Hello,

We are a university robotics group that studies help in the home. We need a service robot with two arms on a wheeled base that can drive off in any direction without turning first. It will fetch and hand over things in real flats and at competitions abroad. We want one a year. It is a premium research tool: reliability comes before price.

With its arms drawn in it must pass a clear doorway of 800 x 2,000 mm. It must cross 10 mm sills and keep every wheel loaded on floors 10 mm out of flat. It should reach 0.7 m/s, and must not fall over if it stops dead from full speed. The mass limit is 160 kg, for our van's lift.

One arm needs a hand for objects 10 to 90 mm across and up to 0.8 kg. The other ends in a bare ISO 9409-1-31.5-4-M5 tool face and carries 1.5 kg. The hand must reach 250 mm in from the edge of tables, open below, that are 700 to 900 mm high.

It carries our own sensors: a depth camera (280 x 64 x 38 mm, 0.56 kg) at least 1.4 m up when it looks ahead, and able to look down at a table; a shotgun microphone with a 21 mm barrel; and a laser scanner (60 x 60 x 87 mm) that sees 180 degrees ahead, close to the floor.

The supply is 24 V, and a charge must last 1.5 hours at an average of 600 W. The charger travels on board. Batteries must be on sale in any city and go as ordinary freight, and one person must be able to change them through one opening.

A stop button must bring everything to rest as a category 1 stop to IEC 60204-1, without the hand dropping what it holds. Staff must then be able to push the robot aside.

Our maker is a small machine and sheet-metal workshop. It has three-axis milling only, no budget for moulds, and one technician who builds the whole robot.

Kind regards

**Design reasoning**

**What a flat asks of a tall robot**

Three cases size the machine: a dead stop at full speed, an uneven floor, and an arm held straight out with its load. I plan for about 180 kg with the centre of gravity about 0.475 m up. Both are estimates, to be weighed.

**Four wheels, one in each face**

Omni wheels 300 mm across let the base move any way. Three of them would always stand firm on a rough floor. But with wheels 272 mm from the centre, the nearest tipping edge would be only 272 x cos 60 = 136 mm away. The centre of gravity then rises just 19 mm before the robot goes over, which a dead stop from 0.61 m/s can supply. That misses 0.7 m/s. With four wheels the edge lies 192 mm out, the rise is 37 mm and the limit is 0.86 m/s. I set the drivers to 0.8 m/s and 1.5 m/s².

Mecanum wheels would give the same support, but need slanted roller seats in left and right versions. Here the rollers lie square to the axle, and their pins rest in a flat groove that a three-axis mill can cut.

The square box stands corner-on. All four wheels then share the push straight ahead, and the scanner fits low at the front corner, ahead of the wheels. Along a diagonal only two wheels push: 2 x 25 N m / 0.15 m = 333 N, against 180 x 1.5 = 270 N to accelerate.

**Keeping the fourth wheel on the floor**

Each wheel, gearmotor and bearing block forms one swing arm on two pins. Two polyurethane springs of 75 N/mm press on it 79 mm from the pivot, and the wheel stands at 132 mm. That gives 2 x 75 x (79/132)² = 54 N/mm at the wheel. The arm swings 4.6 mm each way at the wheel from mid-travel. A load of 440 N presses the springs 0.9 mm past that, which leaves 3.1 mm upward at the wheel. So one wheel may stand 4 x 3.1 = 12 mm out of flat, and a wheel 3.1 mm down still carries 440 - 54 x 3.1 = 270 N.

The C45 axle is 20 mm thick. The wheel overhangs its outer bearing by 42 mm, so it sees 440 x 42 / 785 = 24 MPa in bending. The peak of 55 N m adds 35 MPa in shear, which makes 65 MPa together. Doubled for keyway and shoulder that is 130 MPa, against a yield of 305. The floor plate is 9.53 mm steel. Aluminium would save 11 kg, but bend three times as much.

**Batteries that can travel**

Lithium would weigh about 10 kg for this energy, but a pack of that size is dangerous goods. Two sealed 12 V, 55 Ah lead batteries weigh 35 kg and hold 1,320 Wh at the 20-hour rate, against 900 Wh needed in 1.5 hours.

The gearheads reach to within 50 mm of the centre, so there is no room for batteries between the wheels. They lie on a tray 304 mm up, just above the wheels' tops, and slide out over a wheel through a door with four screws. The charger sits in a locker on one rear face.

**Shoulder height in place of a lift**

With the shoulders at 1,230 mm, the straight left arm reaches 250 + 235 + 47 + 264 = 796 mm to the grasp. On a 700 mm table that leaves about 280 mm past the base's front corner, and more on higher tables. A lift in the column would add an axis that these tables do not need.

The waist turns on a hollow reducer. The aluminium column has a 42 mm bore for the loom.

**What the joints must hold**

At the left shoulder the object takes 0.8 x 9.81 x 0.796 = 6.2 N m and the hand 0.8 x 9.81 x 0.62 = 4.9 N m. The arm itself takes about 11 N m, an estimate: 22 N m in all. The right arm's 1.5 kg at 0.575 m needs less.

An 80 W motor of 0.22 N m on a plain 100:1 strain-wave reducer gives 0.22 x 100 x 0.7 = 15 N m, which is too little. A 16:26 belt ahead of a size 20 reducer makes it 162.5:1 and about 24 N m. The elbow needs about 10 N m, so 100:1 serves there.

The wrist has a 30 W motor and 4.2 N m. The object needs 0.8 x 9.81 x 0.331 = 2.6 N m, and hand and wrist about 1.5 N m more. That leaves almost nothing in hand.

**A hand for pens and bottles**

Two fingers turn on bus servos. Their tips all but meet when closed, and the pads stand 54 mm apart when parallel. At 2 N m and 160 mm each presses with 12.5 N. With friction of 0.5 on two pads that holds 12.5 N, against the object's 7.8 N. Grippers are usually sized for twice the load, and a box narrower than 54 mm may touch only the pads' tips, 205 mm out, where each presses with 2 / 0.205 = 9.8 N. So the pads need a rubber with friction of 15.7 / 19.5 = 0.8. Whether their NBR reaches that must be measured on real objects.

**Leads across the joints**

The loom climbs through a guard tube, 25 mm inside, which keeps it off the waist's fast shaft. The arm reducers have no usable bore, so most leads pass shoulder and elbow in outside conduits, 25 and 18 mm across. At the arm and neck joints a clip, gland or sleeve grips each lead on both sides.

**Stopping without dropping**

The stop first brakes every axis by its motor. From 0.8 m/s that takes 0.8 / 1.5 = 0.53 s, and power to wheels and arms is cut after 0.7 s. The hand's converter hangs on the supply that stays on. Held buttons release the wheel or arm brakes so that staff can move the robot.

**One robot, no moulds**

- Side panels, shelves and tray are laser-cut and bent 5052-H32.
- Arm links, motor and shoulder brackets and wheel halves are milled 6061-T6, shaped for a few plain set-ups.
- Covers of chest, arms and head are printed PETG, mostly with 2.4 mm walls.
- Reducers, gearmotors, rollers, bearings, belts and computers are bought.
- The 15 joint motors are built from bought stators in turned cans, with encoder and, on the seven large ones, a brake in line. That keeps them short, but costs the technician bench time.

**Building and service**

The wheel drives go on the floor plate first, then tray, posts, shelves and deck. Pedestal, panels, wheels and batteries follow. Each joint motor is built on the bench. Finished arms go on to the chest plates and are set by dowels, and neck and head come last. The joints' leads go in with their plugs on, so no plug has to be wired inside the robot.

**Check against the brief**

- Doorway: met. About 705 mm wide over locker and bumper, and 1.78 m high with the head tipped right back.
- 10 mm sill: clearance met, with 20 mm under the nose castor, the lowest of the four, and 13 mm with the front springs fully pressed and the rear ones fully extended. Climbing is to be tested. Along a diagonal the leading wheel's rollers meet the sill sideways and need 440 x 19 / 13 = 640 N, against 333 N rated, so the controller must take sills straight ahead.
- Floor 10 mm out of flat: 12 mm by these sums, with the weight evenly shared; to be tested.
- 0.7 m/s: met, 0.8 m/s. Dead stop: not shown. With the arms drawn in the limit is 0.86 m/s, too near 0.8 for an estimated centre of gravity. That must be measured, and if it lies higher, the speeds set here must come down. Both arms stretched out with their loads shift it by 42 / (180 x 9.81) = 24 mm, and the limit falls to about 0.75 m/s. So the controller allows 0.7 m/s at most while an arm is stretched out. Should the robot tip all the same, a ball castor catches it at each corner: the nose's straight ahead, and three on blocks under the floor plate to the sides and rear. These three stand 278 mm out and 21 mm up, so they touch at a slope of 21 / (278 - 192) = 0.24, before the robot goes over at (192 - 24) / 475 = 0.35. To be tested.
- 160 kg: missed. Frame 47, drives 43, batteries 35, electronics 16, pedestal 14, trunk 9, arms 13, head and hand 3 make about 180 kg. The lead batteries are the main cause. Question to the buyer: may they ride the lift separately, which leaves 180 - 35 = 145 kg? The wheel brakes lock without supply, so the robot then needs 24 V from outside to roll on and off.
- Reach: met, √(796² - 530²) - 318 = 276 mm against 250. Objects of 10 to 90 mm: met, as the tips open from under 1 mm to over 200.
- 1.5 kg: within rated torque, about 20 of 24 N m at the shoulder. 0.8 kg: open, with 22 of 24 N m at the left shoulder's pitch and 4.1 of 4.2 at the left wrist and forearm roll, on estimated masses. The parts must be weighed and the sums redone; if they fail, those joints need stronger drives. Both to be tested.
- ISO tool face: met in bolt circle, recess and pin, but missed in its outside: the flange is 50 mm across instead of 40, and must be turned down at the face. Its rim is what first touches the pedestal's top when the right elbow stretches about 20 degrees from its drawn-in pose, so the elbow's limits there must be worked out with it.
- Depth camera: met, 1.54 m, tilting 70 degrees down. With the head turned, the controller must limit the tilt to clear the chest. Microphone: met, in a 25 mm clip with a rubber sleeve. Scanner: 180 degrees met, as it stands 358 mm out and the base's corner ends at 318.
- 24 V: met. 1.5 hours: doubtful. It takes 25 x 1.5 = 37.5 Ah, and at 25 A lead gives only about two thirds of its rating, 37 Ah when new. Larger batteries must be fitted in, then tested.
- On-board charger, battery supply and freight, one-person change: met, at 17.7 kg a battery.
- Stop, grip and pushing aside: provided, to be tested. The pedestal has a stop button on each side, since a single one is out of reach from the other. Rolls, wrists and neck tilt have no brakes and sink at about 30 degrees a second after a stop, which misses full rest. Their motors need brakes too, for which the forearm must grow deeper; the room in elbow and neck, and the weight added at wrist and shoulder, must be worked out.
- Workshop limits: met for the mechanical pieces. The 21 circuit boards (15 encoder, 5 servo, 1 power) must come from a board maker. Price: not costed. Reliability, and one robot a year from one technician: the life of the flexing leads and the bench hours must still be worked out.

Two more weak spots remain. The single row of rollers lets each wheel drop about 0.6 mm between rollers, which the springs must absorb. And the joint ranges do not keep the arms off each other or the pedestal; the controller must.

The brakes for rolls, wrists and neck tilt and the turned-down tool face are not in the model that follows yet. What remains, in order:

1. Size the batteries for 25 A and get the buyer's answer on the lift, since a no reopens frame and batteries.
2. Find room for those brakes, then redo the sums of wrist and shoulder.
3. Correct the tool face, together with the right elbow's limits over the pedestal. Measure the pads' friction on real objects, and change their rubber if it falls short of 0.8.

All three hold up release.

design.py (build123d, millimetres) builds the pieces and their assembly, and ends with product, the parts list, where each made piece names the folder of its shop programs. Its other words: bodies: what moves as one, the first standing still; joins: how the copies of a body hold; joints: a tree, each at 0 in the pose drawn; stops: copies that meet at the end of a range; couples: gears, screws, belts and cables; rolls: how it runs on the floor; springs: their two ends; cables: drawn only; order: each copy with the way it comes from, and how far; show: about six seconds of the product at work; along: threaded on before the wire is fixed; yearly: how many are made in a year; spec: the ratings, loads, sizes and flows of such a product; drives: what moves each axis; tools: tool points with their payload; tolerances: datums, sizes and fits that matter, by piece. Part 1 of 6:

FILE: design.py
import math
from bisect import bisect
from collections import defaultdict, namedtuple
from functools import cache
from itertools import accumulate

from build123d import *


# ---------------------------------------------------------------- standards and fits
PITCH = {2: 0.4, 2.5: 0.45, 3: 0.5, 4: 0.7, 5: 0.8, 6: 1, 8: 1.25}  # ISO 261 coarse
CLEARANCE = {2: 2.4, 2.5: 2.9, 3: 3.4, 4: 4.5, 5: 5.5, 6: 6.6, 8: 9}  # ISO 273 medium
CAP_HEAD = {2: (3.8, 1.5), 2.5: (4.5, 2), 3: (5.5, 2.5), 4: (7, 3), 5: (8.5, 4), 6: (10, 5), 8: (13, 6)}  # ISO 4762: head, key
BUTTON_HEAD = {3: (5.7, 1.65, 2), 4: (7.6, 2.2, 2.5), 6: (10.5, 3.3, 4), 8: (14, 4.4, 5)}  # ISO 7380: head, height, key
NUT = {3: (5.5, 2.4), 4: (7, 3.2), 8: (13, 6.8)}  # ISO 4032: across flats, height
SCREW_LENGTHS = (4, 5, 6, 8, 10, 12, 14, 16, 20, 25, 30, 35, 40, 45, 50)
BEARINGS = {"684": (4, 9, 4, 5.6), "625": (5, 16, 5, 8.5), "6801": (12, 21, 5, 14.9), "6204": (20, 47, 14, 28.6)}  # bore, outside, width, inner ring
LEAD_IN = 0.4
SLIP = 0.04  # play of a spigot in its seat, off the spigot
RUN = 0.1  # play inside a bought unit
TIGHT, SNUG = 0.01, 0.005  # a bearing's seat is M7, and its shaft k5
EASY = 0.02  # play of a motor's bearing in its seat: only the inner rings are pressed
SMALL_DOWEL, LARGE_DOWEL, DOWEL_PLAY = (3, 8), (5, 16), 0.03  # ISO 2338: the small bonded and the large pressed into one piece, with this play in the other's reamed hole
DOWEL_POSITION = 0.05  # the zone in which the holes of a pair of dowels lie, so that both go in
BOND = 0.03  # room for retaining compound, on the diameter
SQUEEZE = 0.5  # of rubber and foam, on the diameter
CLINCH_HOLE = 5.4  # self-clinching nut M4
Bush = namedtuple("Bush", "hole bore length")  # rubber cable bushes
LOOM_BUSH, HEAD_BUSH, LARGE_BUSH = Bush(60, 54, 4), Bush(24, 18, 6), Bush(16, 11, 10)
# Leads: screened cables for a large and a small motor, the hand's power and bus, its camera's USB, and these two in one sleeve
LARGE_LEAD, SMALL_LEAD, HAND_LEAD, USB_LEAD, HAND_LOOP = 6, 5, 6, 4, 10
CORES, STRIPPED, MATED = 2.5, 11, 18  # a lead's loose cores at its plug, how far its jacket ends from their bend, and the height of a plug on a servo board
PLUG_SLOT = (30, 8)  # passes a motor's flat plugs, which are 16 x 3 at most, and no finger
PLUG_WAY, GLAND = 22, (5, 2, 11, 8)  # the round hole that passes them too; the gland that shuts it: shank, flange, and its nose's diameter and length
P_CLIP = (6, 1.2, 9)  # from its screw to the cable, thickness, width
SLEEVE_WALL, SLEEVE_LENGTH = 2, 8  # the rubber sleeves that grip the conduits' ends
SKIN, SHEET, PLATE, QUARTER, SLAB, THICK = 1.9, 3.04, 4.76, 6.35, 7.94, 9.53  # stock sheet and plate
PLATE_BEND = 7.2  # inner radius in aluminium plate
WALL = 2.4  # printed covers

UP, DOWN = Location(), Rot(180, 0, 0)
ALONG_X, AGAINST_X = Rot(0, 90, 0), Rot(0, -90, 0)
ALONG_Y, AGAINST_Y = Rot(-90, 0, 0), Rot(90, 0, 0)
FOOT, HEAD = (Align.CENTER, Align.CENTER, Align.MIN), (Align.CENTER, Align.CENTER, Align.MAX)


def circle_of(frame, across, count, phase=0):
    """Places on a bolt circle round the frame's z axis."""
    return [frame * Rot(0, 0, phase + 360 * k / count) * Pos(across / 2, 0, 0) for k in range(count)]


def grid_of(frame, xs, ys):
    return [frame * Pos(x, y, 0) for x in xs for y in ys]


def both(value):
    return (-value, value)


Clip = namedtuple("Clip", "place bore")


def clip_at(screw, toward, out, bore):
    """A P-clip: its screw, the way from there to its eye, and the normal of the face that it lies on."""
    return Clip(Plane(screw, Vector(toward).cross(Vector(out)), out).location, bore)


def eye_of(clip):
    return tuple((clip.place * Pos(0, clip.bore / 2 + P_CLIP[0], clip.bore / 2 + P_CLIP[1])).position)


def belt_centres(b):
    """Centre distance of a belt's two pulleys."""
    free, step = b.length - b.pitch * (b.pinion + b.wheel) / 2, b.pitch * (b.wheel - b.pinion) / math.tau
    return (free + math.sqrt(free**2 - 8 * step**2)) / 4


# ---------------------------------------------------------------- axes
SHOULDER_X, SHOULDER_Z, CANT = 145, 1230, 15
ARM_OUT, UPPER_ARM, ELBOW_OFFSET, FOREARM = 95, 250, 30, 235
WRIST_ALONG, WRIST_ACROSS = 90, 47
NECK_Z = 1460
POSE = {"waist": 3, "neck pan": 0, "neck tilt": 0,
        "left shoulder yaw": 9, "left shoulder pitch": 0, "left elbow": -98, "left forearm roll": -98, "left wrist pitch": -18, "left tool roll": 0,
        "right shoulder yaw": 7, "right shoulder pitch": 32, "right elbow": -124, "right forearm roll": 0, "right wrist pitch": 0, "right tool roll": 0,
        "upper finger": 1, "lower finger": 2}
RANGE = {"waist": (-163, 163), "neck pan": (-70, 70), "neck tilt": (-20, 70), "shoulder yaw": (-88, 88), "shoulder pitch": (-140, 60), "elbow": (-158, 0),
         "forearm roll": (-105, 165), "wrist pitch": (-100, 100), "tool roll": (-163, 163), "finger": (-7.5, 30)}  # of the left arm

# ---------------------------------------------------------------- joint drives
# Flat strain-wave units with a crossed-roller output bearing: z = 0 is the input face, and z points to the output.
Gear = namedtuple("Gear", "name od length ring body race cup circle screw count phase flange out_circle out_screw recess spigot shaft bore ratio home")
GEAR_11 = Gear("size 11", 44, 22, 7, 33, 8, 27, 38, 2.5, 4, 45, 24, 14, 3, 8, 29, 0, 5, 100, 180)
GEAR_17 = Gear("size 17", 62, 26.5, 9, 50, 10, 43, 56, 3, 6, 0, 38, 27, 4, 18, 45, 0, 6, 100, 90)
GEAR_11_BELT = GEAR_11._replace(name="size 11 input shaft", shaft=4)
GEAR_17_BELT = GEAR_17._replace(name="size 17 input shaft", shaft=5, home=330)
GEAR_20_BELT = Gear("size 20 input shaft", 70, 30, 10, 57.5, 11, 50, 64, 3, 6, 0, 44, 34, 5, 24, 45, 8, 9, 100, 30)
GEAR_25_HOLLOW = Gear("size 25 hollow shaft", 85, 34, 14, 70, 12, 62, 78, 4, 6, 0, 54, 44, 5, 34, 55, 36, 29, 50, 90)
# An inductive switch stands in a spare hole of each bolt circle, at the angle "home". Between the output and its link lies a steel flag,
# whose wing covers the switch for 180 degrees on one side of home: the switch tells at once which way home lies, and the wing's edge marks it.
HOME_SWITCH, HOME_GAP, HOME_WAY, HOME_LEAD = (3, 27), 0.5, 3.4, 2
FLAG, FLAG_WING = 0.61, 2  # its thickness, and how far the wing reaches past the switch's axis
ELBOW_HOME = -120  # the elbows home bent, with the hands clear of the pedestal; every other axis homes at 0
DOWEL_SUNK = 4.5  # in a reducer's output, where it slides in with retaining compound: no press bears on the output's rollers
SPIGOT, OUTPUT_PILOT = 2, 2.5  # height of the pilots, and of those that pass a flag
O_RING_CORD, O_RING_OVER, O_RING_GROOVE = 1, 2, (1.5, 0.8)  # its bore over the pilot; groove width, depth
# Servo motors built round a frameless stator: z = 0 is the front face, and the shaft points to +z.
Motor = namedtuple("Motor", "name gear plate flange can stator stack rotor brake shaft bearing")
SMALL = Motor("Small", GEAR_11, 3, 2.5, 30, 25, 15, 14, 0, 4, "684")
LARGE = Motor("Large", GEAR_17, 4, 3, 44, 38, 20, 22, 13, 5, "625")
SHAFT_OUT, SHAFT_FLAT, END_WINDING = 15.5, 0.5, 3
ENCODER_D, ENCODER_HOLES, ENCODER_ROOM, ENCODER_MAGNET, BOARD = 29, 23, (15, 4), (5, 2), 1.6
MAGNET_CUP = (6.6, 2.3)  # centres the magnet on the shaft: its outside, and how far it goes on
BRAKE_SLOT, ENCODER_NOTCH = 15, (3.6, 8.4)  # the notch for the motor's leads: width, and where it starts
ENCODER_PLUG, HOME_PLUG = (0, 6), (6.8, -6.8)  # on the encoder board
PULLEY_GAP, PULLEY_HUB, PULLEY_FACE, PULLEY_RIM, BELT_WIDTH = 2.5, 5, 7, 1.8, 6
# The 3 mm GT belts bear 120 N and pull 63 N at the large motor's peak; the 2 mm belt pulls 25 N at the small motor's.
Belt = namedtuple("Belt", "pitch length pinion wheel")
WAIST_BELT, PITCH_BELT, ELBOW_BELT, WRIST_BELT = Belt(3, 300, 16, 48), Belt(3, 204, 16, 26), Belt(3, 300, 16, 16), Belt(2, 180, 20, 20)
Tooth = namedtuple("Tooth", "line depth width back")  # the pitch line over the pulley, its groove, and the belt's back
TOOTH = {2: Tooth(0.25, 0.75, 1.1, 0.8), 3: Tooth(0.38, 1.15, 1.7, 1.3)}
MOTOR_TURN = -120  # of a large motor over a belt's channel: four of its holes lie beside the belt
WAVE_FROM, WAVE_DISC, WAVE_HUB, SET_SCREW = 3, 4, (12, 5), 3
BELT_PLANE = PULLEY_GAP + PULLEY_HUB + PULLEY_FACE / 2
BELT_WALL = 6
BELT_SET = 0.9  # a belt's motor slides so far in its seat and on its screws, which sets the tension
WAVE_WASHER = (0.7, 0.5)  # behind a motor's rear bearing, free and fitted: it takes the play out of both bearings
BRAKE_CLEAR = 0.3  # between a brake and the rear bearing, whose outer ring must be free to follow the washer


def bearing_seat(name, play=-TIGHT):
    """Diameter and depth."""
    return round(BEARINGS[name][1] + play, 2), BEARINGS[name][2]


def stator_back(m):
    return -(m.plate + SPIGOT + 1 + m.stack)


def rotor_back(m):
    return stator_back(m) - 1 - m.brake


def can_floor(m):
    return rotor_back(m) + (BRAKE_CLEAR if m.brake else 0)


def washer_floor(m):
    return rotor_back(m) - BEARINGS[m.bearing][2] - WAVE_WASHER[1]


def can_back(m):
    return washer_floor(m) - 2 - ENCODER_ROOM[1]


def shaft_back(m):
    return can_back(m) + ENCODER_ROOM[1]


def stack(m):
    """The motor's plate and flange, which lie between a reducer and its link."""
    return m.plate + m.flange


def spanned(g):
    """From a reducer's input face to its link."""
    return g.length + FLAG


# ---------------------------------------------------------------- wheels
WHEEL_R, WHEEL_OUT, WHEEL_HALF = 150, 272, 18
ROLLERS, ROLLER_D, ROLLER_L, ROLLER_PIN, ROLLER_PIN_L, ROLLER_PLAY = 18, 46, 30, 8, 43, 0.3
ROLLER_R = WHEEL_R - ROLLER_D / 2
ROLLER_RACE = (12, 6, 0.25)  # the inner rings of its ball bearings: diameter, width, and how far they stand out to bear on the spokes
SPOKE_TIP, SPOKE_ROOT, SPOKE_THICK, RIM_R, DISH_R, DISH_DEPTH, HUB_R = 138, 101, 11, 98, 80, 11, 36
WHEEL_SCREWS = circle_of(UP, 52, 6, 30) + circle_of(UP, 178, 6)
AXLE_D, AXLE_COLLAR, AXLE_END, END_WASHER = 20, 26, (19, 18), (34, 4)
WHEEL_KEY, COUPLING_KEY, HUB_KEYWAY = (6, 28, 3.5), (6, 16, 3.5), 2.8  # DIN 6885 A: width, length, depth in the shaft; depth in the hub
BLOCK_FRONT, BLOCK_THICK, BLOCK_WIDTH, BLOCK_HALF = -35, 36, 90, 45  # along the axle from the wheel's middle
BLOCK_BACK = BLOCK_FRONT - BLOCK_THICK
COUPLING_D, COUPLING_HUB, COUPLING_GAP, JAW_ANGLE = 55, 18, 18, 40  # jaw coupling size 24, short hubs
BRACKET_THICK, BRACKET_FRONT = 12, BLOCK_BACK - 2 * COUPLING_HUB - COUPLING_GAP - 1
GEARMOTOR_FACE = BRACKET_FRONT - BRACKET_THICK
GEARHEAD, GEARHEAD_PILOT, GEARHEAD_CIRCLE = (86, 84), 50, 70  # a right-angle gearhead: side and depth
WHEEL_MOTOR = (72, 125)  # with brake and encoder; the four lie round the middle like a pinwheel
FOOT_SCREWS, FOOT_DOWELS, FOOT_DOWEL_HOLE = both(34), both(20), 10  # the dowels put motor and axle in line
WHEELS = {"front right": 0, "rear right": 90, "rear left": 180, "front left": 270}


def wheel_frame(turn):
    """In the base: z runs out along the axle, y is up."""
    return Rot(0, 0, turn) * Pos(0, -WHEEL_OUT, WHEEL_R) * AGAINST_Y


def block_screws(middle, across=FOOT_SCREWS):
    """On the upper face of a block on the axle."""
    return [Pos(x, BLOCK_HALF, middle) * ALONG_Y for x in across]


def block_dowels(middle):
    return block_screws(middle, FOOT_DOWELS)


BLOCK_MIDDLE, BRACKET_MIDDLE = BLOCK_FRONT - BLOCK_THICK / 2, BRACKET_FRONT - BRACKET_THICK / 2
# Each drive swings on two pins in its motor bracket and carries the base on two springs, so that all four wheels bear on an uneven floor:
# 4.6 mm each way at the wheel, at 54 N/mm
SWING, DROOP, BUMP = 2, 3.4, 3  # degrees each way; the gaps under the bearing block and over the drive plate that end it
PIVOT, PIVOT_PIN, PIVOT_PLAY = Pos(0, -34, BRACKET_MIDDLE), (8, 28), 0.1
PIVOT_BUSH, PIVOT_LUG, LUG_SCREWS = (10, 12, 15, 1), (36, 12.7, 25.4), both(11)  # the bush's outside, length, flange and its thickness; the lug's length, thickness and height
PIVOT_FACES = [PIVOT * way * Pos(0, 0, BLOCK_WIDTH / 2) for way in (ALONG_X, AGAINST_X)]
PIVOT_LUGS = [PIVOT * Rot(0, turn, 0) * Pos(0, 0, BLOCK_WIDTH / 2 + PIVOT_PLAY + PIVOT_BUSH[3]) for turn in both(90)]  # each on its inner face: y is up, and z points outward
SPRING, SPRING_FITTED, DRIVE_PLATE_WIDTH = (32, 13.5, 80), 76, 104  # outside, bore and free length
SPRING_SEAT, SPRING_POST, SPRING_POSTS, BUMP_SCREW = (168, 31.75, 19.05), 15.875, both(72), 80  # the seat's length, width and height
SPRING_FEET = [p * Pos(0, 0, THICK) for p in block_screws(BLOCK_MIDDLE)]
SPRING_TOP = Pos(0, BLOCK_HALF + THICK + SPRING_FITTED, BLOCK_MIDDLE) * ALONG_Y

# ---------------------------------------------------------------- base, drawn square and set with a corner to the front
BASE = Rot(0, 0, 45)
HALF, CORNER_FLAT, DECK_Z, PANEL_LOW = 240, 46, 690, 125
CORNER = HALF * math.sqrt(2) - CORNER_FLAT / 2
FLOOR_Z, TRAY_Z, SHELF_Z = WHEEL_R - BLOCK_HALF - DROOP, WHEEL_R + SPRING_TOP.position.Y + SPRING_SEAT[2], (468, 572)
POST, PLATE_HALF, SHELF_HALF = (38.1, 25.4), 237, 212
POST_FACE = CORNER - SKIN
CORNERS = {"front": -45, "right": 45, "rear": 135, "left": 225}
POST_ENDS = grid_of(Pos(0, -POST_FACE + POST[1] / 2, 0), both(10), [0])
PANEL_SCREWS = [Pos(x, -POST_FACE, z) * AGAINST_Y for x in both(10) for z in (166, 275, 420, 660)]
TAB_WIDTH, TAB_HEIGHT, TAB_SCREW = 36, 30, 19
WING, COVER_Z, DRIVE_NOTCH = 14, (152, 682), (112, 224)  # the notch lies behind the wheel: width and top
BAND_Z, BAND_HEIGHT, BAND_HALF = 513, 46, 192
BAND_SCREWS = [Pos(x, -HALF, BAND_Z) * AGAINST_Y for x in (-170, 0, 170)]
BUMPER_Z, BUMPER_THICK = (250, 692), 18
DISPLAY_WINDOW, SPEAKER_WINDOW, RESET_AT, WINDOW_EAR = (-42, 575, 116, 70), (100, 412, 172, 74), (-33, 426), 8  # x, z, width, height
LOCKER_HALF, LOCKER_DEPTH, LOCKER_Z, LOCKER_LIP = 172, 110, (306, 668), 19
LOCKER_SCREWS = [Pos(x, -HALF, z) * AGAINST_Y for x in both(LOCKER_HALF + 12) for z in (336, 630)]
LOCKER_CABLE = Pos(0, -HALF, 530) * AGAINST_Y
MAINS_INLET, MAINS_WINDOW = (24, 16.3, 17), (44, 60)  # IEC 60320 C18, behind a window in the locker's rear wall
# The batteries lie on their sides above the wheels' tops, and slide out one after the other through a door in the rear left panel
BATTERY, BATTERY_CORNER, TERMINALS, POSTS_UP = (229, 138, 208), 5, (85, 45), 6  # 12 V 55 Ah
BATTERY_Z, TRAY_HALF, TRAY_STOP = TRAY_Z + PLATE, 233, (100, 70, 4)  # the stop is bent up from the tray: width, height, and the notch beside it
FOAM_FREE, FOAM_FITTED, BATTERY_PAD, BATTERY_LINER = 10, 7, (40, 60), (90, 40)  # pads over the batteries and liners at both ends take up the cases' tolerance
BATTERY_YS = [HALF - FOAM_FITTED - BATTERY[0] * k for k in (1.5, 0.5)]
BATTERY_SEATS = [Plane((-BATTERY[2] / 2, y, BATTERY_Z + BATTERY[1] / 2), (0, 1, 0), (1, 0, 0)).location for y in BATTERY_YS]
PLUS_POST, MINUS_POST = (Pos(x, TERMINALS[1], BATTERY[2] + POSTS_UP) * Rot(0, 0, -90) for x in (TERMINALS[0], -TERMINALS[0]))  # each x axis points along the post's cable
TERMINAL_FUSE, TERMINAL_PALM = (26, 20, 17), 3  # from the post to the fuse, its side and its height
LUG, TERMINAL_CAP = (15, 34, 11), (31, 29)  # the lug's width, reach and barrel; the cap's outside and inside
STOP_FACE, LINER_Z = BATTERY_YS[0] - BATTERY[0] / 2 - FOAM_FITTED, BATTERY_Z + 40
KEEPER, KEEPER_NOSE = (16, 450), (5, 20)  # a guide rail's width and length, and the lead-in at its ends
KEEPERS = [Rot(0, 0, turn) * Pos(BATTERY[2] / 2 + 0.5 + KEEPER[0] / 2, 0, BATTERY_Z) for turn in (0, 180)]
KEEPER_SCREWS = grid_of(UP, [0], (-190, 0, 190))
STRAP_WIDTH, STRAP_X, STRAP_TOP = 80, (-156, -128, -36), BATTERY_Z + BATTERY[1] + FOAM_FITTED  # its foot's end, its leg and its arm's end
STRAP_SCREWS = grid_of(Pos(0, 0, BATTERY_Z), [STRAP_X[0] + 10], both(26))
BATTERY_PLUG, PLUG_NOSE, PLUG_POLES, PLUG_HOLES = (35, 48, 16), 15, both(8), 19.1  # Anderson SB50
PLUG_SEATS, PLUG_SCREWS = [Pos(150, y - 18, BATTERY_Z) for y in BATTERY_YS], grid_of(UP, both(PLUG_HOLES / 2), [-20])
DOOR, DOOR_Z, DOOR_LAP = (328, 154), 379, (23, 11)  # the opening, its middle, and how far the door laps over it
DOOR_SCREWS = [Pos(x, -HALF, DOOR_Z + z) * AGAINST_Y for x in both(DOOR[0] / 2 + 13) for z in both(66)]
SCANNER, SCANNER_Y, SCANNER_Z, SCANNER_HOLES = (60, 87), -358, 66, 40  # Hokuyo UTM-30LX
SCANNER_WEB, SCANNER_ROOT = -322, -235
SCANNER_SCREWS = grid_of(Pos(0, SCANNER_Y, SCANNER_Z) * DOWN, both(SCANNER_HOLES / 2), both(SCANNER_HOLES / 2))
NOSE_SCREWS = grid_of(Pos(0, 0, FLOOR_Z - THICK) * DOWN, both(18), [255])
CASTOR_DROP, CASTOR_BALL, CASTOR_BODY, CASTOR_FLANGE = 38, 26, 32, (58, 34, 4)  # under load 20 clear of the floor, and 13 with the front springs fully pressed and the rear ones fully extended: it clears a 10 mm sill
CASTOR_SEAT = Pos(0, SCANNER_Y, SCANNER_Z - QUARTER) * DOWN
CASTOR_SCREWS = grid_of(UP, both(22), [0])
CASTOR_BLOCK = (60, 31.75)  # length and side of the blocks on which the other three corners' castors hang under the floor plate
CORNER_CASTORS = [Rot(0, 0, turn) * Pos(0, -278, FLOOR_Z - THICK) * DOWN for name, turn in CORNERS.items() if name != "front"]
# Bought boxes on flanges: place, length, width, height
Device = namedtuple("Device", "places length width height")
LOWER, UPPER = (Pos(0, 0, z + SHEET) for z in SHELF_Z)
WHEEL_DRIVER = Device([LOWER * Rot(0, 0, turn) * Pos(0, -160, 0) for turn in WHEELS.values()], 110, 70, 34)
CONTACTOR = Device([LOWER * Pos(-125, -120, 0)], 56, 50, 46)
SAFETY_RELAY = Device([LOWER * Pos(125, 120, 0)], 70, 45, 56)
CONVERTER = Device([LOWER * Pos(125, -120, 0)], 76, 58, 32)
BREAKER = Device([LOWER * Pos(-125, 186, 0) * Rot(0, 0, 180)], 56, 44, 46)
FUSE_BLOCK = Device([LOWER * Pos(0, 76, 0)], 110, 60, 40)
SHUNT = Device([LOWER * Pos(-125, 120, 0)], 70, 50, 40)
HAND_CONVERTER = Device([LOWER * Pos(80, 0, 0)], 56, 56, 24)
CHARGER_FUSE = Device([LOWER * Pos(-192, 116, 0) * Rot(0, 0, 90)], 40, 24, 22)
SENSOR_FUSES = Device([LOWER * Pos(-20, 0, 0)], 60, 44, 30)
CONTROLLER = Device([UPPER * Pos(0, 120, 0)], 280, 150, 86)
COMPUTER = Device([UPPER * Pos(0, -120, 0) * Rot(0, 0, 180)], 250, 150, 80)
CHARGER = Device([Pos(LOCKER_HALF - 66, -HALF, 490) * AGAINST_Y * Rot(0, 0, 90)], 240, 120, 75)
DEVICE_EAR, DEVICE_FLANGE = 12, 2
LOWER_DEVICES = {"Wheel driver": WHEEL_DRIVER, "Contactor": CONTACTOR, "Safety relay": SAFETY_RELAY, "Converter": CONVERTER, "Breaker": BREAKER,
                 "Fuse block": FUSE_BLOCK, "Shunt regulator": SHUNT, "Hand converter": HAND_CONVERTER, "Charger fuse": CHARGER_FUSE, "Sensor fuse block": SENSOR_FUSES}
UPPER_DEVICES = {"Torso controller": CONTROLLER, "Computer": COMPUTER}
BREAKER_WINDOW = (-BREAKER.places[0].position.X, LOWER.position.Z + BREAKER.height / 2, 44, 34)  # in the rear left panel
RELEASE_BUTTONS = [Pos(x, -HALF, 520) * AGAINST_Y for x in (-150, -110)]  # for the wheels' brakes and the torso's, in the same panel
FAN, FAN_HOLES, FAN_Z, VENT = (92, 25), 82.5, 628, 6  # the slots keep a finger out
FAN_SEAT = Pos(0, -HALF + SKIN, FAN_Z) * ALONG_Y
FAN_SCREWS = grid_of(FAN_SEAT * DOWN, both(FAN_HOLES / 2), both(FAN_HOLES / 2))
POWER_BOARD, POWER_SEAT, SERVO_BOARD, BOARD_INSET, CARRIER = (150, 76), LOWER * Pos(0, -76, 0), (112, 66), 4, 6
POWER_INLETS, POWER_OUTLETS = [(-46, 26), (-28, 26), (-6, 26), (22, 26)], [(15 * k, -28) for k in range(-4, 5)]  # battery, to the contactor, return, from it; five logic and four drive branches
SERVO_SUPPLY, SERVO_BUS, SERVO_OUTLETS = (-39, 27), [(38, 28), (38, 19)], [(x, -27) for x in (-35, -4, 27)]  # the bus comes in and goes on
SERVO_SIGNALS = [(x - 2, 1.6) for x, _ in SERVO_OUTLETS]  # each axis' plug for encoder and home switch
BATTERY_WAY, SENSOR_WAY, WHEEL_WAY, SCANNER_WAY = (192, 84), (-192, -84), -176, (-166, -206)  # two holes in the lower shelf, and where cables go down beside the posts

# ---------------------------------------------------------------- pedestal
PEDESTAL_Z, PEDESTAL_X, PEDESTAL_Y, PEDESTAL_CUT = 835, 226, 165, 312
SOLE_Z, PILLAR = DECK_Z + THICK, 31.75
PILLAR_TOP = PEDESTAL_Z - THICK
FACE_Y, SIDE_X, FACE_HALF = 156, 222, 136
PILLARS = [Pos(x, y, 0) for x in both(134) for y in both(FACE_Y - PILLAR / 2)]
SIDE_PILLARS = [Pos(x, 0, 0) for x in both(SIDE_X - SKIN - PILLAR / 2)]
PILLAR_SCREW_Z = (30, 96)
SOLE_SCREWS = circle_of(Pos(0, 0, DECK_Z), 200, 8, 22.5)
SIDE_HALF, SIDE_WING = 80, 96
BEAM, BEAM_Z, BEAM_SCREWS = (240, 31.75, 12.7), 800, both(60)
TOE, TOE_SCREWS = (112, 44, 30), grid_of(Pos(0, -PEDESTAL_Y - 22, DECK_Z), both(24), [0])
STOP_BOX, STOP_Z, STOP_Y, STOP_BUTTON = (60, 64, 48), 738, -42, 36
LAMP_Z, SWITCH_Z, LAMP_ALONG, PANEL_HOLE = 778, 728, 44, 22  # IEC 60947-5-1, 22 mm
NETWORK = Device([Pos(55, 112, PEDESTAL_Z)], 96, 60, 28)
WAIST_SEAT = Pos(0, 0, PEDESTAL_Z + 1 - spanned(GEAR_25_HOLLOW))
WAIST_CENTRES = belt_centres(WAIST_BELT)
WAIST_MOTOR = WAIST_SEAT * Pos(WAIST_CENTRES, 0, -2 * BELT_PLANE) * Rot(0, 0, MOTOR_TURN)
WAIST_CLIP = clip_at((56, -9, SOLE_Z), (0, 1, 0), (0, 0, 1), LARGE_LEAD)
WAIST_BOX = (-62, 146, 104)  # from, to, width
WAIST_SCREWS = grid_of(Pos(0, 0, PILLAR_TOP), (-53, 53, 136), both(43))

# ---------------------------------------------------------------- column and chest
FOOT_D, FOOT_THICK, FOOT_Z = 120, 11, PEDESTAL_Z + 1
COLUMN_Z, COLUMN_TOP, COLUMN_D, COLUMN_BORE, COLUMN_FLANGE, COLUMN_SEAT = FOOT_Z + FOOT_THICK, 1066, 66, 42, (96, 8), 56
GUARD, GUARD_RIM, GUARD_LOW = (28, 25), (34, 2), WAIST_MOTOR.position.Z  # the tube that keeps the loom off the waist's fast shaft
SLEEVE_Z, SLEEVE_D = 892, 62
SLEEVE = [(72, SLEEVE_Z), (88, 912), (107, 940), (112, 985), (112, 1030), (102, COLUMN_TOP - 0.5)]  # diameter, z
COLUMN_SCREWS, CHEST_SCREWS = circle_of(Pos(0, 0, COLUMN_Z), 82, 6), circle_of(Pos(0, 0, COLUMN_TOP), 52, 6)
COLLAR_D, COLLAR_TOP, BAND_TOP, CHEST_FOOT = 122, 1080, 1100, (80, 1126)
CHEST_HALF, NECK_PLATE = 42, (80, 1390, 10)
CHEST_PLATE = [(40, BAND_TOP + 1), (92, 1300), (102, 1340), (90, 1400)]  # half width, z
CHEST_WINDOWS = [(1150, 30, 30), (1228, 70, 34)]  # z, width, height
CHEST_FACE = Pos(0, -CHEST_HALF, 0) * AGAINST_Y
CHEST_OUTER = CHEST_FACE * Pos(0, 0, PLATE)
FOOT_TIES, NECK_TIES = grid_of(CHEST_FACE, both(26), [1115]), grid_of(CHEST_FACE, both(28), [NECK_PLATE[1] + NECK_PLATE[2] / 2])
FOOT_PINS = grid_of(CHEST_FACE, both(14), [FOOT_TIES[0].position.Z])
CHEST_COVER_SCREWS = grid_of(CHEST_OUTER, both(80), [1388]) + grid_of(CHEST_OUTER, both(34), [1180])
SERVO_SEATS = [CHEST_OUTER * Pos(0, z, 0) for z in (1285, 1355)]
AXIAL_SEAT = Pos(6, CHEST_HALF, 1306) * AGAINST_Y * Rot(0, 0, 90)  # off centre: the other plate has a driver's hole facing each of its screws
# z, half width, back, front, fullness; the back leaves 40 over the servo boards for plugs and bends
CHEST = [(1101, 56, 60, 60, 3.4), (1160, 69, 63, 64, 3.4), (1212, 83, 76, 68, 3.4), (1228, 87, 88, 76, 3.2), (1250, 93, 99, 100, 3), (1300, 106, 104, 110, 2.8),
         (1365, 121, 101, 101, 2.8), (1402, 114, 83, 83, 2.8), (1426, 94, 68, 68, 2.6), (1440, 60, 50, 50, 2.4)]
NECK_HOLE, NECK_CABLE, CHEST_SEAM = 68, (72, 14, 24), 0.8  # the slot lets the head's leads out behind the tilt motor's sweep
CHEST_VENTS, CHEST_VENT_PITCH, CHEST_VENT_Z, CHEST_VENT = 7, 12, 1320, (4, 40, 60)  # right through the back, over the servo boards: each slot's width, depth and height
# Inside the back plate: clips for the loom that twists in the waist, and for the neck's two leads
LOOM_CLIP, NECK_CLIP = clip_at((-18, -CHEST_HALF, 1188), (1, 0, 0), (0, 1, 0), 24), clip_at((-24, -CHEST_HALF, 1382), (0, 0, -1), (0, 1, 0), 2 * SMALL_LEAD)

# ---------------------------------------------------------------- shoulder; x points outward, z along the yaw axis
SHOULDER = Pos(SHOULDER_X, 0, SHOULDER_Z) * Rot(0, CANT, 0)
SHELF, SHOULDER_HALF, SHOULDER_LOW, SHELF_REACH, SHOULDER_R = (29, 39), 38, -104, -22, 52
YAW_SEAT = Pos(0, 0, SHELF[1] + spanned(GEAR_17)) * DOWN
YAW_PAD = SHELF[1] + spanned(GEAR_17) + stack(LARGE)
YAW_TOP, YAW_LOW, YAW_NOSE, YAW_SKIRT, YAW_TONGUE = 98, 41, 10, -46, -112
YAW_TIES = [Pos(x, -CHEST_HALF, 85) * AGAINST_Y for x in (-78, -102)]
YAW_PINS = [Pos(-90, -CHEST_HALF, YAW_TIES[0].position.Z + z) * AGAINST_Y for z in both(7.5)]  # the dowels that set the shoulder's cant
HOOD_SCREWS = grid_of(Pos(0, 0, YAW_TOP), [-36], both(26))
HOOD = [(-54, 40, 158), (-20, 42, 158), (5, 41, 156), (54, 39, 151)]  # x, half width, top
CONDUIT, CONDUIT_Z, HOOD_CABLE, PITCH_CABLE = 25, 129, (-26, 112), (-14, -9)  # x and z where the pitch motor's lead leaves the hood, and enters its cover
# Clips for the arm's six leads, and on the rear side at each end of the pitch lead's loop
ARM_CLIP = clip_at((YAW_TONGUE, -14.5, 85), (0, 1, 0), (-1, 0, 0), 17)
YAW_CLIPS = {side: clip_at((HOOD_CABLE[0] + 9, side * CHEST_HALF, 80), (-1, 0, 0), (0, side, 0), LARGE_LEAD) for side in both(1)}
PITCH_CLIPS = {side: clip_at((18, side * (SHOULDER_HALF + WALL), 0), (0, 0, -1), (0, side, 0), LARGE_LEAD) for side in both(1)}  # under a screw of the cover
# Each corrugated conduit's bow to the rear: its first corner before the hood, three on the way, and its last over the arm's cap.
# 490 hang free, and the far ends of yaw and pitch take 455
CONDUIT_BOW = {"left": (84, [(50, 200, 150), (185, 160, 35), (145, 75, 96)], 54), "right": (42, [(151, -229, 233), (153, -81, 44), (153, 13, 131)], 34)}
HOOD_OUTLET = Pos(HOOD[-1][0] + 1, 0, CONDUIT_Z) * ALONG_X
ARM_IN, ARM_PLATE, ARM_HALF, ARM_TOP = 62, 136, 38, 10
PITCH_SEAT = Pos(ARM_IN - spanned(GEAR_20_BELT), 0, 0) * ALONG_X
PITCH_CENTRES = belt_centres(PITCH_BELT)
PITCH_MOTOR = PITCH_SEAT * Pos(PITCH_CENTRES, 0, -2 * BELT_PLANE) * Rot(0, 0, MOTOR_TURN)
SLAB_OUT, SLAB_IN = PITCH_SEAT.position.X, PITCH_MOTOR.position.X
BELT_CHANNEL, PULLEY_ROOM, SHOULDER_CAP = 26, 48, 18
SHOULDER_COVER_SCREWS = [Pos(18, s * SHOULDER_HALF, z) * (ALONG_Y if s > 0 else AGAINST_Y) for s in both(1) for z in (0, -40)]
SHOULDER_CAP_SCREWS = grid_of(Pos(22, 0, SHOULDER_LOW) * DOWN, [0], both(24))

# ---------------------------------------------------------------- upper arm and elbow
ARM_WALL, ARM_TAPER, ARM_THROAT = 6, -156, (19, -212)
ELBOW_CENTRES = belt_centres(ELBOW_BELT)
ELBOW_SEAT = Pos(ARM_PLATE, 0, -UPPER_ARM) * AGAINST_X
ELBOW_MOTOR = Pos(ARM_PLATE, 0, ELBOW_CENTRES - UPPER_ARM) * ALONG_X
ARM_SCREWS = [Pos(ARM_PLATE, y, z) * ALONG_X for y in both(ARM_HALF - ARM_WALL / 2) for z in (-8, -76, -148)]
ARM_COVER_SCREWS = [Pos(ARM_PLATE + ARM_WALL, y, z) * ALONG_X for y, z in ((0, -20), (-17, -190), (17, -190))]
ARM_CAP_SCREWS = grid_of(Pos(82, 0, ARM_TOP), [0], both(ARM_HALF - ARM_WALL / 2))
ARM_COVER = [(-6, 30, 19), (40, 31, 21), (150, 30, 20), (240, 30, 19), (284, 30, 18)]  # down the arm, half width, height
ARM_SOCKET_X, ARM_WINDOW, ELBOW_CABLE = 104, (-52, 48, 36), 18  # the window in the plate: z, width, height
SNOUT, SNOUT_LENGTH = PLUG_WAY + 5, 55  # the tubes that lead into the belt covers
ARM_OUTLET, ROLL_OUTLET = (Pos(ARM_PLATE + ARM_WALL + 32, y, -168) * Rot(0, 150, 0) for y in (15, -15))  # of the elbow's conduit, and of the forearm roll's lead
# The elbow conduit's loop: its first corner before the outlet, two on the way, and its last before the forearm's inlet
ELBOW_BOW = {"left": (16, [(203, 32, -299), (207, -100, -208)], 86), "right": (20, [(203, -52, -337), (187, 101, -299)], 32)}
ELBOW_CLIP = clip_at((ARM_IN + ARM_WALL, -3, -64), (0, -1, 0), (1, 0, 0), LARGE_LEAD)
CONDUIT_CLIPS = {side: clip_at((ARM_PLATE + ARM_WALL, 5, -80), (0, 1, 0), (1, 0, 0), bore) for side, bore in ((1, 12), (-1, 2 * SMALL_LEAD))}  # the left holds the hand's leads too
ARM_SOCKET = Pos(ARM_SOCKET_X, 0, ARM_HALF + 4)
ELBOW_R, ELBOW_IN, ELBOW_OUT, ELBOW_HALF, ROLL_AT = 35, 70, 134, 25, 88
ELBOW_FACE = ARM_PLATE - spanned(GEAR_17)
ELBOW_WEB, ELBOW_POST, ELBOW_ROOM = 6, 16, (42, 36, -57)
# The same flag serves both elbows, which bend opposite ways about their reducers: its dowel is turned to suit
ELBOW_FLAGS = {side: GEAR_17_BELT.home - GEAR_17.home + side * ELBOW_HOME for side in both(1)}
ROLL_SEAT = Pos(ARM_OUT, ELBOW_OFFSET, -ROLL_AT - stack(SMALL)) * Rot(0, 180, 0)  # its home switch lies behind the lid
LID_SCREWS = [Pos(ARM_OUT + ELBOW_HALF, ELBOW_OFFSET + y, z) * ALONG_X for y, z in ((0, -33), (-7, -80), (7, -80))]  # the home switch lies between the lower two
LID_CABLE = Pos(ARM_OUT + ELBOW_HALF + SKIN, ELBOW_OFFSET, -53) * ALONG_X

# ---------------------------------------------------------------- forearm and wrist, about the wrist pitch axis
FOREARM_TOP = FOREARM - ROLL_AT - stack(SMALL) - spanned(GEAR_11)
FOREARM_FACE = Pos(0, 0, FOREARM_TOP) * Rot(0, 180, 0)
FOREARM_X, FOREARM_HALF, FOREARM_WALL, FOREARM_LOW, FOREARM_END = 26, 27.5, 5, 30, 7
SKIRT_D, SKIRT_BORE, SKIRT = 50, 45.5, 25
WRIST_CENTRES = belt_centres(WRIST_BELT)
WRIST_SEAT = Pos(FOREARM_X - FOREARM_WALL, 0, 0) * AGAINST_X
WRIST_MOTOR = Pos(FOREARM_X - FOREARM_WALL, 0, WRIST_CENTRES) * ALONG_X
FOREARM_LID_SCREWS = [Pos(-FOREARM_X, y, z) * AGAINST_X for y in both(FOREARM_HALF - FOREARM_WALL / 2) for z in (38, 100)]
FOREARM_COVER_SCREWS = [Pos(FOREARM_X, y, 35) * ALONG_X for y in both(14)]
FOREARM_WINDOW = (102, 30, 18)  # z, width, height
FOREARM_INLET = Pos(FOREARM_X + 22, 0, FOREARM_WINDOW[0] + 22) * Rot(0, 45, 0)
FOREARM_COVER = [(-117, 24, 16), (-70, 25, 18), (-20, 25, 18), (25, 25, 17)]  # down the arm, half width, height
# Inside the lid: clips for the wrist pitch's lead, and for those that go on across the wrist
LID_CLIP = clip_at((-FOREARM_X, -7, 82), (0, -1, 0), (1, 0, 0), SMALL_LEAD)
# The leads are held high, the left arm's three beside the motor's board, so that they bend on 3.5 diameters or more at both ends of the wrist's range
FOREARM_CLIPS = {1: clip_at((-FOREARM_X, 2.5, 86), (0, 1, 0), (1, 0, 0), 12), -1: clip_at((-FOREARM_X, 11, 72), (0, -1, 0), (1, 0, 0), SMALL_LEAD)}
HAND_LEAD_RISE, USB_LEAD_CORNER = 9, (10, 15, 104)  # the hand's lead arches up to bend into its clip, and the camera's passes round it
WRIST_FACE = FOREARM_X - FOREARM_WALL - spanned(GEAR_11)
WRIST_THICK, WRIST_HUB, WRIST_NECK, WRIST_RING = 12, 20, -58, 26
FLANGE_THICK, FLANGE_RECESS, FLANGE_CIRCLE, FLANGE_PIN = 11, (20, 7), 31.5, LARGE_DOWEL[0]  # ISO 9409-1-31.5-4-M5
TOOL_SEAT = Pos(0, WRIST_ACROSS - FLANGE_THICK - spanned(GEAR_11), -WRIST_ALONG) * ALONG_Y
TOOL_TURN = Rot(0, 0, -90)  # of the tool's drive and flag: its home switch lies clear of the cover's screws
TOOL_DRIVE = TOOL_SEAT * TOOL_TURN
WRIST_CLIPS = {side: clip_at((WRIST_FACE - WRIST_THICK, -4.5, -32), (0, 1, 0), (-1, 0, 0), clip.bore) for side, clip in FOREARM_CLIPS.items()}
WRIST_HALF = TOOL_SEAT.position.Y - stack(SMALL)
WRIST_COVER = [(40, 19, 12), (62, 25, 20), (84, 28, 25), (118, 28, 25)]  # down the link, half width, height
WRIST_COVER_SCREWS = [Pos(x, -WRIST_HALF, -WRIST_ALONG) * AGAINST_Y for x in both(21)]

# ---------------------------------------------------------------- hand; z points away from the flange
ADAPTER, PALM_Y, PALM_LENGTH, PALM_HALF, PALM_ROOT = 10, 26, 120, 49, 26
SERVO, SERVO_NOSE, SERVO_X, SERVO_Z, HORN = (40.2, 61.1, 41), 13, 27, 104, (28, 5, 22)  # Dynamixel MX-64
FINGER_LENGTH, FINGER_HUB, FINGER_OFFSET, FINGER_ROOT, FINGER_TIP, FINGER_STEP, PAD = 205, 15, 3, 15, 8, 100, (90, 3)
HAND_CAMERA, HAND_CAMERA_AT, STALK = (32, 34, 128), (82, 90), (38, 7.5, 52, 26)  # the stalk's width, thickness, middle and root
PALM_CLIP = clip_at((-42, PALM_Y, 50), (-1, 0, 0), (0, -1, 0), HAND_LOOP)
HAND_BOW = [(-32, -20, 9), (-116, -46, 148), (-45, 12, 160)]  # the corners of the loop under the hand
HAND_BUS = Device([Pos(0, PALM_Y, 38) * AGAINST_Y], 30, 30, 20)

# ---------------------------------------------------------------- neck and head, about the neck axes
PAN_SEAT = Pos(0, 0, NECK_PLATE[1] + NECK_PLATE[2] + stack(SMALL))
YOKE_LOW = PAN_SEAT.position.Z + spanned(GEAR_11) - NECK_Z
YOKE_BASE, YOKE_HALF, YOKE_X, YOKE_R = 6, 20, (-24, -14), 25
TILT_SEAT = Pos(YOKE_X[1] + stack(SMALL), 0, 0) * ALONG_X
NECK_CAP = (-18.5, 21.5, 23.5, 33)  # over the tilt motor's board: its front and bottom, rear, top, and length
NECK_CAP_SCREWS = circle_of(Pos(YOKE_X[0], 0, 0) * AGAINST_X, GEAR_11.circle, 2, GEAR_11.phase)  # into the far end of the reducer's threads
NECK_CAP_ROOM, NECK_CAP_WELL = 0.4, 5.3  # round the motor's can, and the screws' counterbores, DIN 974-1 for M2.5
NECK_GLAND = Pos(YOKE_X[0] - 19, NECK_CAP[1], -1.5) * ALONG_Y
MAST_X, MAST_THICK, MAST_HUB, MAST_TOP, MAST_HALF = TILT_SEAT.position.X + spanned(GEAR_11), 12, 19, 31, 24
HEAD_Z, CRADLE_HALF, CRADLE_DEPTH, CRADLE_LIP = 130, 52, 48, 28
MAST_SCREWS = grid_of(Pos(MAST_X + MAST_THICK / 2, 0, MAST_TOP), [0], both(15))
HEAD_CLIP = clip_at((-16.5, 17, MAST_TOP + PLATE), (1, 0, 0), (0, 0, 1), SMALL_LEAD)
CRADLE_SCREWS = grid_of(Pos(0, 0, HEAD_Z), both(CRADLE_HALF + 19), both(15))
KINECT, KINECT_FOOT, KINECT_RISE = (280, 64, 38), (82, 66, 18), 28
KINECT_LENSES, KINECT_LAMP, KINECT_SEAM, KINECT_SOLE = (-62, -12, 13), -37, (18, 0.8, 0.5), 8  # the seam: behind the face, width, depth
KINECT_SEAT, KINECT_SCREWS = Pos(0, -66, HEAD_Z) * Rot(0, 180, 0), grid_of(DOWN, both(26), [0])  # it hangs by its foot, and so clears the chest at full tilt
HEAD_PLAN, HEAD_Y, VISOR_Z, VISOR_TAB = (222, 176, 72), -14, (HEAD_Z + PLATE, 190), 4
HEAD_FLOOR = Pos(0, HEAD_Y, VISOR_Z[0])
CHIN, CHIN_GAP = (12, 104), (108, 48)  # how far it draws in, and its bottom; the width and the rear end of its opening
CROWN = [(0, 0), (2, 8), (10, 17), (28, 25), (56, 29)]  # how far it draws in, height
VISOR_SCREWS, CROWN_SCREWS, CHIN_SCREWS = grid_of(HEAD_FLOOR, both(30), both(76)), grid_of(HEAD_FLOOR, both(38), [30]), grid_of(HEAD_FLOOR * Pos(0, 0, -PLATE) * DOWN, both(70), both(54))
EYE_X, EYE_Z, EYE_D, EYE_CAMERA = 68, 161, 24, (30, 34, 44)
EYES = [HEAD_FLOOR * Pos(x, -30, 0) for x in both(EYE_X)]
HEAD_HUB = Device([HEAD_FLOOR * Pos(0, -27, 0) * Rot(0, 0, 180)], 70, 36, 24)
CROWN_TOP = VISOR_Z[1] + CROWN[-1][1]
CLIP_BORE, CLIP_WIDTH, CLIP_FOOT = 25, 16, 4
MIC_D, MIC_BODY, FOAM, CLIP = 21, (-26, 140), (52, 22, 156), Pos(-34, HEAD_Y + 4, CROWN_TOP) * Rot(0, 0, 28)
CLIP_SCREWS, MIC = grid_of(CLIP, both(19), [0]), CLIP * Pos(0, 0, 19) * Rot(78, 0, 0)


# ================================================================ features
def turned(*corners, at=UP, mode=Mode.ADD):
    """Revolves an outline of (diameter, z) corners; a third number chamfers its corner."""
    spots, points = [Vector(c[0] / 2, c[1]) for c in corners], []
    for k, corner in enumerate(corners):
        ways = (spots[k - 1], spots[(k + 1) % len(spots)])
        points += [spots[k] + (way - spots[k]).normalized() * corner[2] for way in ways] if len(corner) > 2 else [spots[k]]
    outline = Plane(at).location * Plane.XZ.location * Face(Wire.make_polygon(points))
    revolve(outline, Axis(at.position, Plane(at).z_dir), mode=mode)


def drilled(places, d, depth):
    """Holes from each place down its z axis."""
    with Locations(*places):
        Cylinder(d / 2, depth, align=HEAD, mode=Mode.SUBTRACT)


def cleared(places, m, grip):
    """Clearance holes through what lies above each tapped face."""
    drilled([p * Pos(0, 0, grip) for p in places], CLEARANCE[m], grip)


def thread_depth(m):
    return round(2 * m + 1.5 * PITCH[m] + 0.2, 1)


def tapped(places, m, through=None, extra=0):
    """Threaded holes: through a wall of that thickness, or blind over a deeper tap drill."""
    drilled(places, m, through or thread_depth(m) + extra)
    if not through:
        drilled(places, round(m - PITCH[m], 2) if m < 8 else 6.8, thread_depth(m) + extra + 2 * PITCH[m])


def reamed(places, dowel, depth):
    """Holes in which a dowel slides."""
    drilled(places, dowel[0] + DOWEL_PLAY, depth)


def pointed(places, d, depth):
    """Blind holes that end in a twist drill's point."""
    for place in places:
        turned((0, 0), (d, 0), (d, -depth), (0, -depth - 0.3 * d), at=place, mode=Mode.SUBTRACT)


def bored(place, d, depth):
    """A seat with its lead-in."""
    turned((0, 0), (d + 2 * LEAD_IN, 0), (d, -LEAD_IN), (d, -depth), (0, -depth), at=place, mode=Mode.SUBTRACT)


def pilot(place, d, height=SPIGOT):
    """A spigot for a seat of that diameter."""
    turned((0, 0), (d - SLIP, 0), (d - SLIP, height, LEAD_IN), (0, height), at=place)


def bolt_ring(g, seat):
    return circle_of(seat, g.circle, g.count, g.phase)


def output_ring(g, face):
    return circle_of(face, g.out_circle, g.count, g.phase)


def astride(place):
    """The four holes of a large motor that lie beside its belt's channel."""
    return [p for k, p in enumerate(bolt_ring(LARGE.gear, place * DOWN)) if k % 3 != 1]


def home_spot(g, frame):
    """The home switch's place on the bolt circle."""
    return frame * Rot(0, 0, g.home) * Pos(g.circle / 2, 0, 0)


def output_dowel(g, face):
    return face * Pos(0, g.out_circle / 2, 0)


def output_mount(g, face, grip):
    """What a link needs to sit on a reducer's output: pilot, screws and dowel. The face's z points into the link."""
    pilot(face * DOWN, g.recess, OUTPUT_PILOT)
    cleared(output_ring(g, face), g.out_screw, grip)
    reamed([output_dowel(g, face) * DOWN], SMALL_DOWEL, grip)

def mirrored(points):
    """A whole outline from its right half."""
    return [*points, *((-x, y) for x, y in reversed(points))]


def octagon(half_x, half_y, cut):
    """A rectangle whose corners are cut off along |x| + |y| = cut."""
    return mirrored([(cut - half_y, -half_y), (half_x, half_x - cut), (half_x, cut - half_x), (cut - half_y, half_y)])


def folded(plane, outside, thickness, length, radius=None):
    """Bent sheet: the section's right-hand face runs through these corners, with an inner radius of one thickness if none is given."""
    radius = radius or thickness
    line = [Vector(*p) for p in outside]
    ways = [(b - a).normalized() for a, b in zip(line, line[1:])]
    pairs = list(zip([ways[0], *ways], [*ways, ways[-1]]))
    other = [p + Vector(-(a + b).Y, (a + b).X) * (thickness / (1 + a.dot(b))) for p, (a, b) in zip(line, pairs)]
    with BuildSketch() as section:
        with BuildLine():
            Polyline(*line, *reversed(other), close=True)
        make_face()
        for p, q, (a, b) in list(zip(line, other, pairs))[1:-1]:
            outer, inner = (p, q) if a.cross(b).Z > 0 else (q, p)
            fillet(section.vertices().sort_by_distance(inner)[0], radius)
            fillet(section.vertices().sort_by_distance(outer)[0], radius + thickness)
    extrude(plane * section.sketch, length, dir=plane.z_dir)


def section(x, half, low, high, n, side):
    """The upper (1) or lower (-1) half of an outline across X; n = 2 is an ellipse, 6 nearly square."""
    mid, rise = (low, high - low) if side > 0 else (high, low - high)
    turns = [k * math.pi / 400 for k in range(401)]
    fine = [Vector(x, half * math.copysign(abs(math.cos(t)) ** (2 / n), math.cos(t)), mid + rise * (math.sin(t) ** (2 / n) if 0 < k < 400 else 0)) for k, t in enumerate(turns)]
    run = [0, *accumulate((b - a).length for a, b in zip(fine, fine[1:]))]
    spots = [(bisect(run, s := run[-1] * k / 12) - 1, s) for k in range(1, 12)]
    points = [fine[0], *(fine[i] + (fine[i + 1] - fine[i]) * ((s - run[i]) / (run[i + 1] - run[i])) for i, s in spots), fine[-1]]
    ways = [Vector(0, 0, way * rise).normalized() * (run[-1] / 12) for way in (1, -1)]
    return Wire([Edge.make_spline(points, ways, parameters=list(range(13)), scale=False), Edge.make_line(fine[-1], fine[0])])


def even(rows, count):
    """Rows at even steps, on curves that pass through the given ones and never overshoot them."""
    steps = [math.hypot(b[0] - a[0], max(abs(v - u) for u, v in zip(a[1:3], b[1:3]))) for a, b in zip(rows, rows[1:])]
    rates = [[(v - u) / h for u, v in zip(a, b)] for a, b, h in zip(rows, rows[1:], steps)]
    slopes = [rates[0], *([2 * p * q / (p + q) if p * q > 0 else 0 for p, q in zip(a, b)] for a, b in zip(rates, rates[1:])), rates[-1]]
    out = []
    for i in range(count):
        s, k = i * sum(steps) / (count - 1), 0
        while k < len(steps) - 1 and s > steps[k]:
            s, k = s - steps[k], k + 1
        t, h = s / steps[k], steps[k]
        out.append([(1 + 2 * t) * (1 - t) ** 2 * a + t * (1 - t) ** 2 * h * p + t * t * (3 - 2 * t) * b + t * t * (t - 1) * h * q
                    for a, b, p, q in zip(rows[k], rows[k + 1], slopes[k], slopes[k + 1])])
    return out


def hull(rows, at, wall=0, ends=(0, 0), count=26):
    """A smooth half body along X over a flat back, through rows (x, half width, height, fullness).
    Each end is rounded over that depth, cut square (0) or left open (None). With a wall, it is the room inside."""
    rows = [list(r) for r in rows]
    if wall:
        slope = lambda k, i: (rows[min(k + 1, len(rows) - 1)][i] - rows[max(k - 1, 0)][i]) / (rows[min(k + 1, len(rows) - 1)][0] - rows[max(k - 1, 0)][0])
        rows = [[r[0], *(r[i] - wall * math.hypot(1, slope(k, i)) for i in (1, 2)), r[3]] for k, r in enumerate(rows)]
    for way, depth in zip((1, -1), ends):
        (x, half, high, n), *rest = rows[::way]
        x += way * (-bool(wall) if depth is None else wall)
        tip = [[x + way * (depth - wall) * (1 - math.sqrt(1 - f * f)), half * f, high * (1 - (1 - f) ** 3), n] for f in (0.25, 0.4, 0.55, 0.7, 0.8, 0.9, 0.96, 1)] if depth else [[x, half, high, n]]
        rows = (tip + rest)[::way]
    return Solid.make_loft([at * section(x, half, -bool(wall), high, n, 1) for x, half, high, n in even(rows, count)])


def shell_cover(rows, at, ends, screws, count=26, snouts=()):
    """A printed half shell with a screw well at each place; the places lie on what it is screwed to. Each snout is a slanting tube into it, given by its mouth."""
    add(hull(rows, at, ends=ends, count=count))
    for mouth in snouts:
        add(split(mouth * DOWN * Solid.make_cylinder(SNOUT / 2, SNOUT_LENGTH), at.offset(0.5), mode=Mode.PRIVATE))
    room = hull(rows, at, WALL, ends, count)
    reach = max(r[2] for r in rows) + 2
    wells = [p * Solid.make_cylinder(4.8, reach) for p in screws]
    add(room.cut(*wells), mode=Mode.SUBTRACT)
    cleared(screws, 3, WALL)
    drilled([p * Pos(0, 0, reach + WALL) for p in screws], 6.4, reach)
    for mouth in snouts:
        bored(mouth, PLUG_WAY, SNOUT_LENGTH)


def device_screws(d, place):
    return grid_of(place, both(d.length / 2 + DEVICE_EAR / 2), both(d.width / 2 - 10) if d.length > 200 else [0])


def shelf_nuts(devices):
    return [p for d in devices.values() for place in d.places for p in device_screws(d, place)]


def board_screws(size, place):
    return grid_of(place, both(size[0] / 2 - BOARD_INSET), both(size[1] / 2 - BOARD_INSET))


def window_screws(window):
    x, z, width, height = window
    return [Pos(x + dx, -HALF + SKIN, z + dz) * AGAINST_Y for dx in both(width / 2 - 12) for dz in both(height / 2 + WINDOW_EAR)]


def tab_screws(z):
    return [Pos(x, -POST_FACE + POST[1], z + TAB_SCREW) * ALONG_Y for x in both(9)]


def at_corners(places):
    return [Rot(0, 0, turn) * p for turn in CORNERS.values() for p in places]


def at_wheels(places):
    return [wheel_frame(turn) * p for turn in WHEELS.values() for p in places]


def lifted(places, z):
    return [Pos(0, 0, z) * p for p in places]


def front_and_back(places):
    return [turn * p for turn in (UP, Rot(0, 0, 180)) for p in places]


# ================================================================ standard parts
def make_cap_screw(m, length):
    head, key = CAP_HEAD[m]
    with BuildPart() as screw:
        turned((0, -length), (m, -length, 0.12 * m), (m, 0), (head, 0), (head, m, 0.1 * m), (0, m))
        with BuildSketch(Plane.XY.offset(m)):
            RegularPolygon(key / 2, 6, major_radius=False)
        extrude(amount=-0.55 * m, mode=Mode.SUBTRACT)
    return screw.part


def make_button_screw(m, length):
    head, height, key = BUTTON_HEAD[m]
    with BuildPart() as screw:
        turned((0, -length), (m, -length, 0.12 * m), (m, 0), (head, 0), (head, 0.15 * height), (0.85 * head, 0.5 * height), (0.55 * head, height), (0, height))
        with BuildSketch(Plane.XY.offset(height)):
            RegularPolygon(key / 2, 6, major_radius=False)
        extrude(amount=-0.6 * height, mode=Mode.SUBTRACT)
    return screw.part


def make_set_screw(m, length):
    with BuildPart() as screw:
        turned((0, -length), (m, -length, 0.12 * m), (m, 0), (0, 0))
        with BuildSketch():
            RegularPolygon(m / 4, 6, major_radius=False)
        extrude(amount=-0.39 * length, mode=Mode.SUBTRACT)
    return screw.part


def make_ring(bore, outside, width):
    with BuildPart() as ring:
        turned((bore, 0), (outside, 0), (outside, width), (bore, width))
    return ring.part


def make_inner_ring(name):
    bore, _, width, land = BEARINGS[name]
    return make_ring(bore, land, width)


def make_outer_ring(name):
    _, outside, width, land = BEARINGS[name]
    with BuildPart() as ring:
        turned((land + RUN, 0.3), (outside - (outside - land) / 2, 0.3), (outside - (outside - land) / 2, 0), (outside, 0), (outside, width),
               (outside - (outside - land) / 2, width), (outside - (outside - land) / 2, width - 0.3), (land + RUN, width - 0.3))
    return ring.part


def make_pin(d, length):
    with BuildPart() as pin:
        turned((0, 0), (d, 0, 0.3), (d, length, 0.3), (0, length))
    return pin.part


def make_insert():
    return make_ring(3, 4, -6)


def make_nut(m):
    with BuildPart() as nut:
        with BuildSketch():
            RegularPolygon(NUT[m][0] / 2, 6, major_radius=False)
            Circle(m / 2, mode=Mode.SUBTRACT)
        extrude(amount=NUT[m][1])
    return nut.part


def make_conduit_sleeve(d):
    return make_ring(d, d + 2 * SLEEVE_WALL + SQUEEZE, -SLEEVE_LENGTH)


def make_clinch_nut():
    with BuildPart() as nut:
        turned((4, -0.9), (CLINCH_HOLE, -0.9), (CLINCH_HOLE, 0), (7.9, 0), (7.9, 2), (4, 2))
    return nut.part
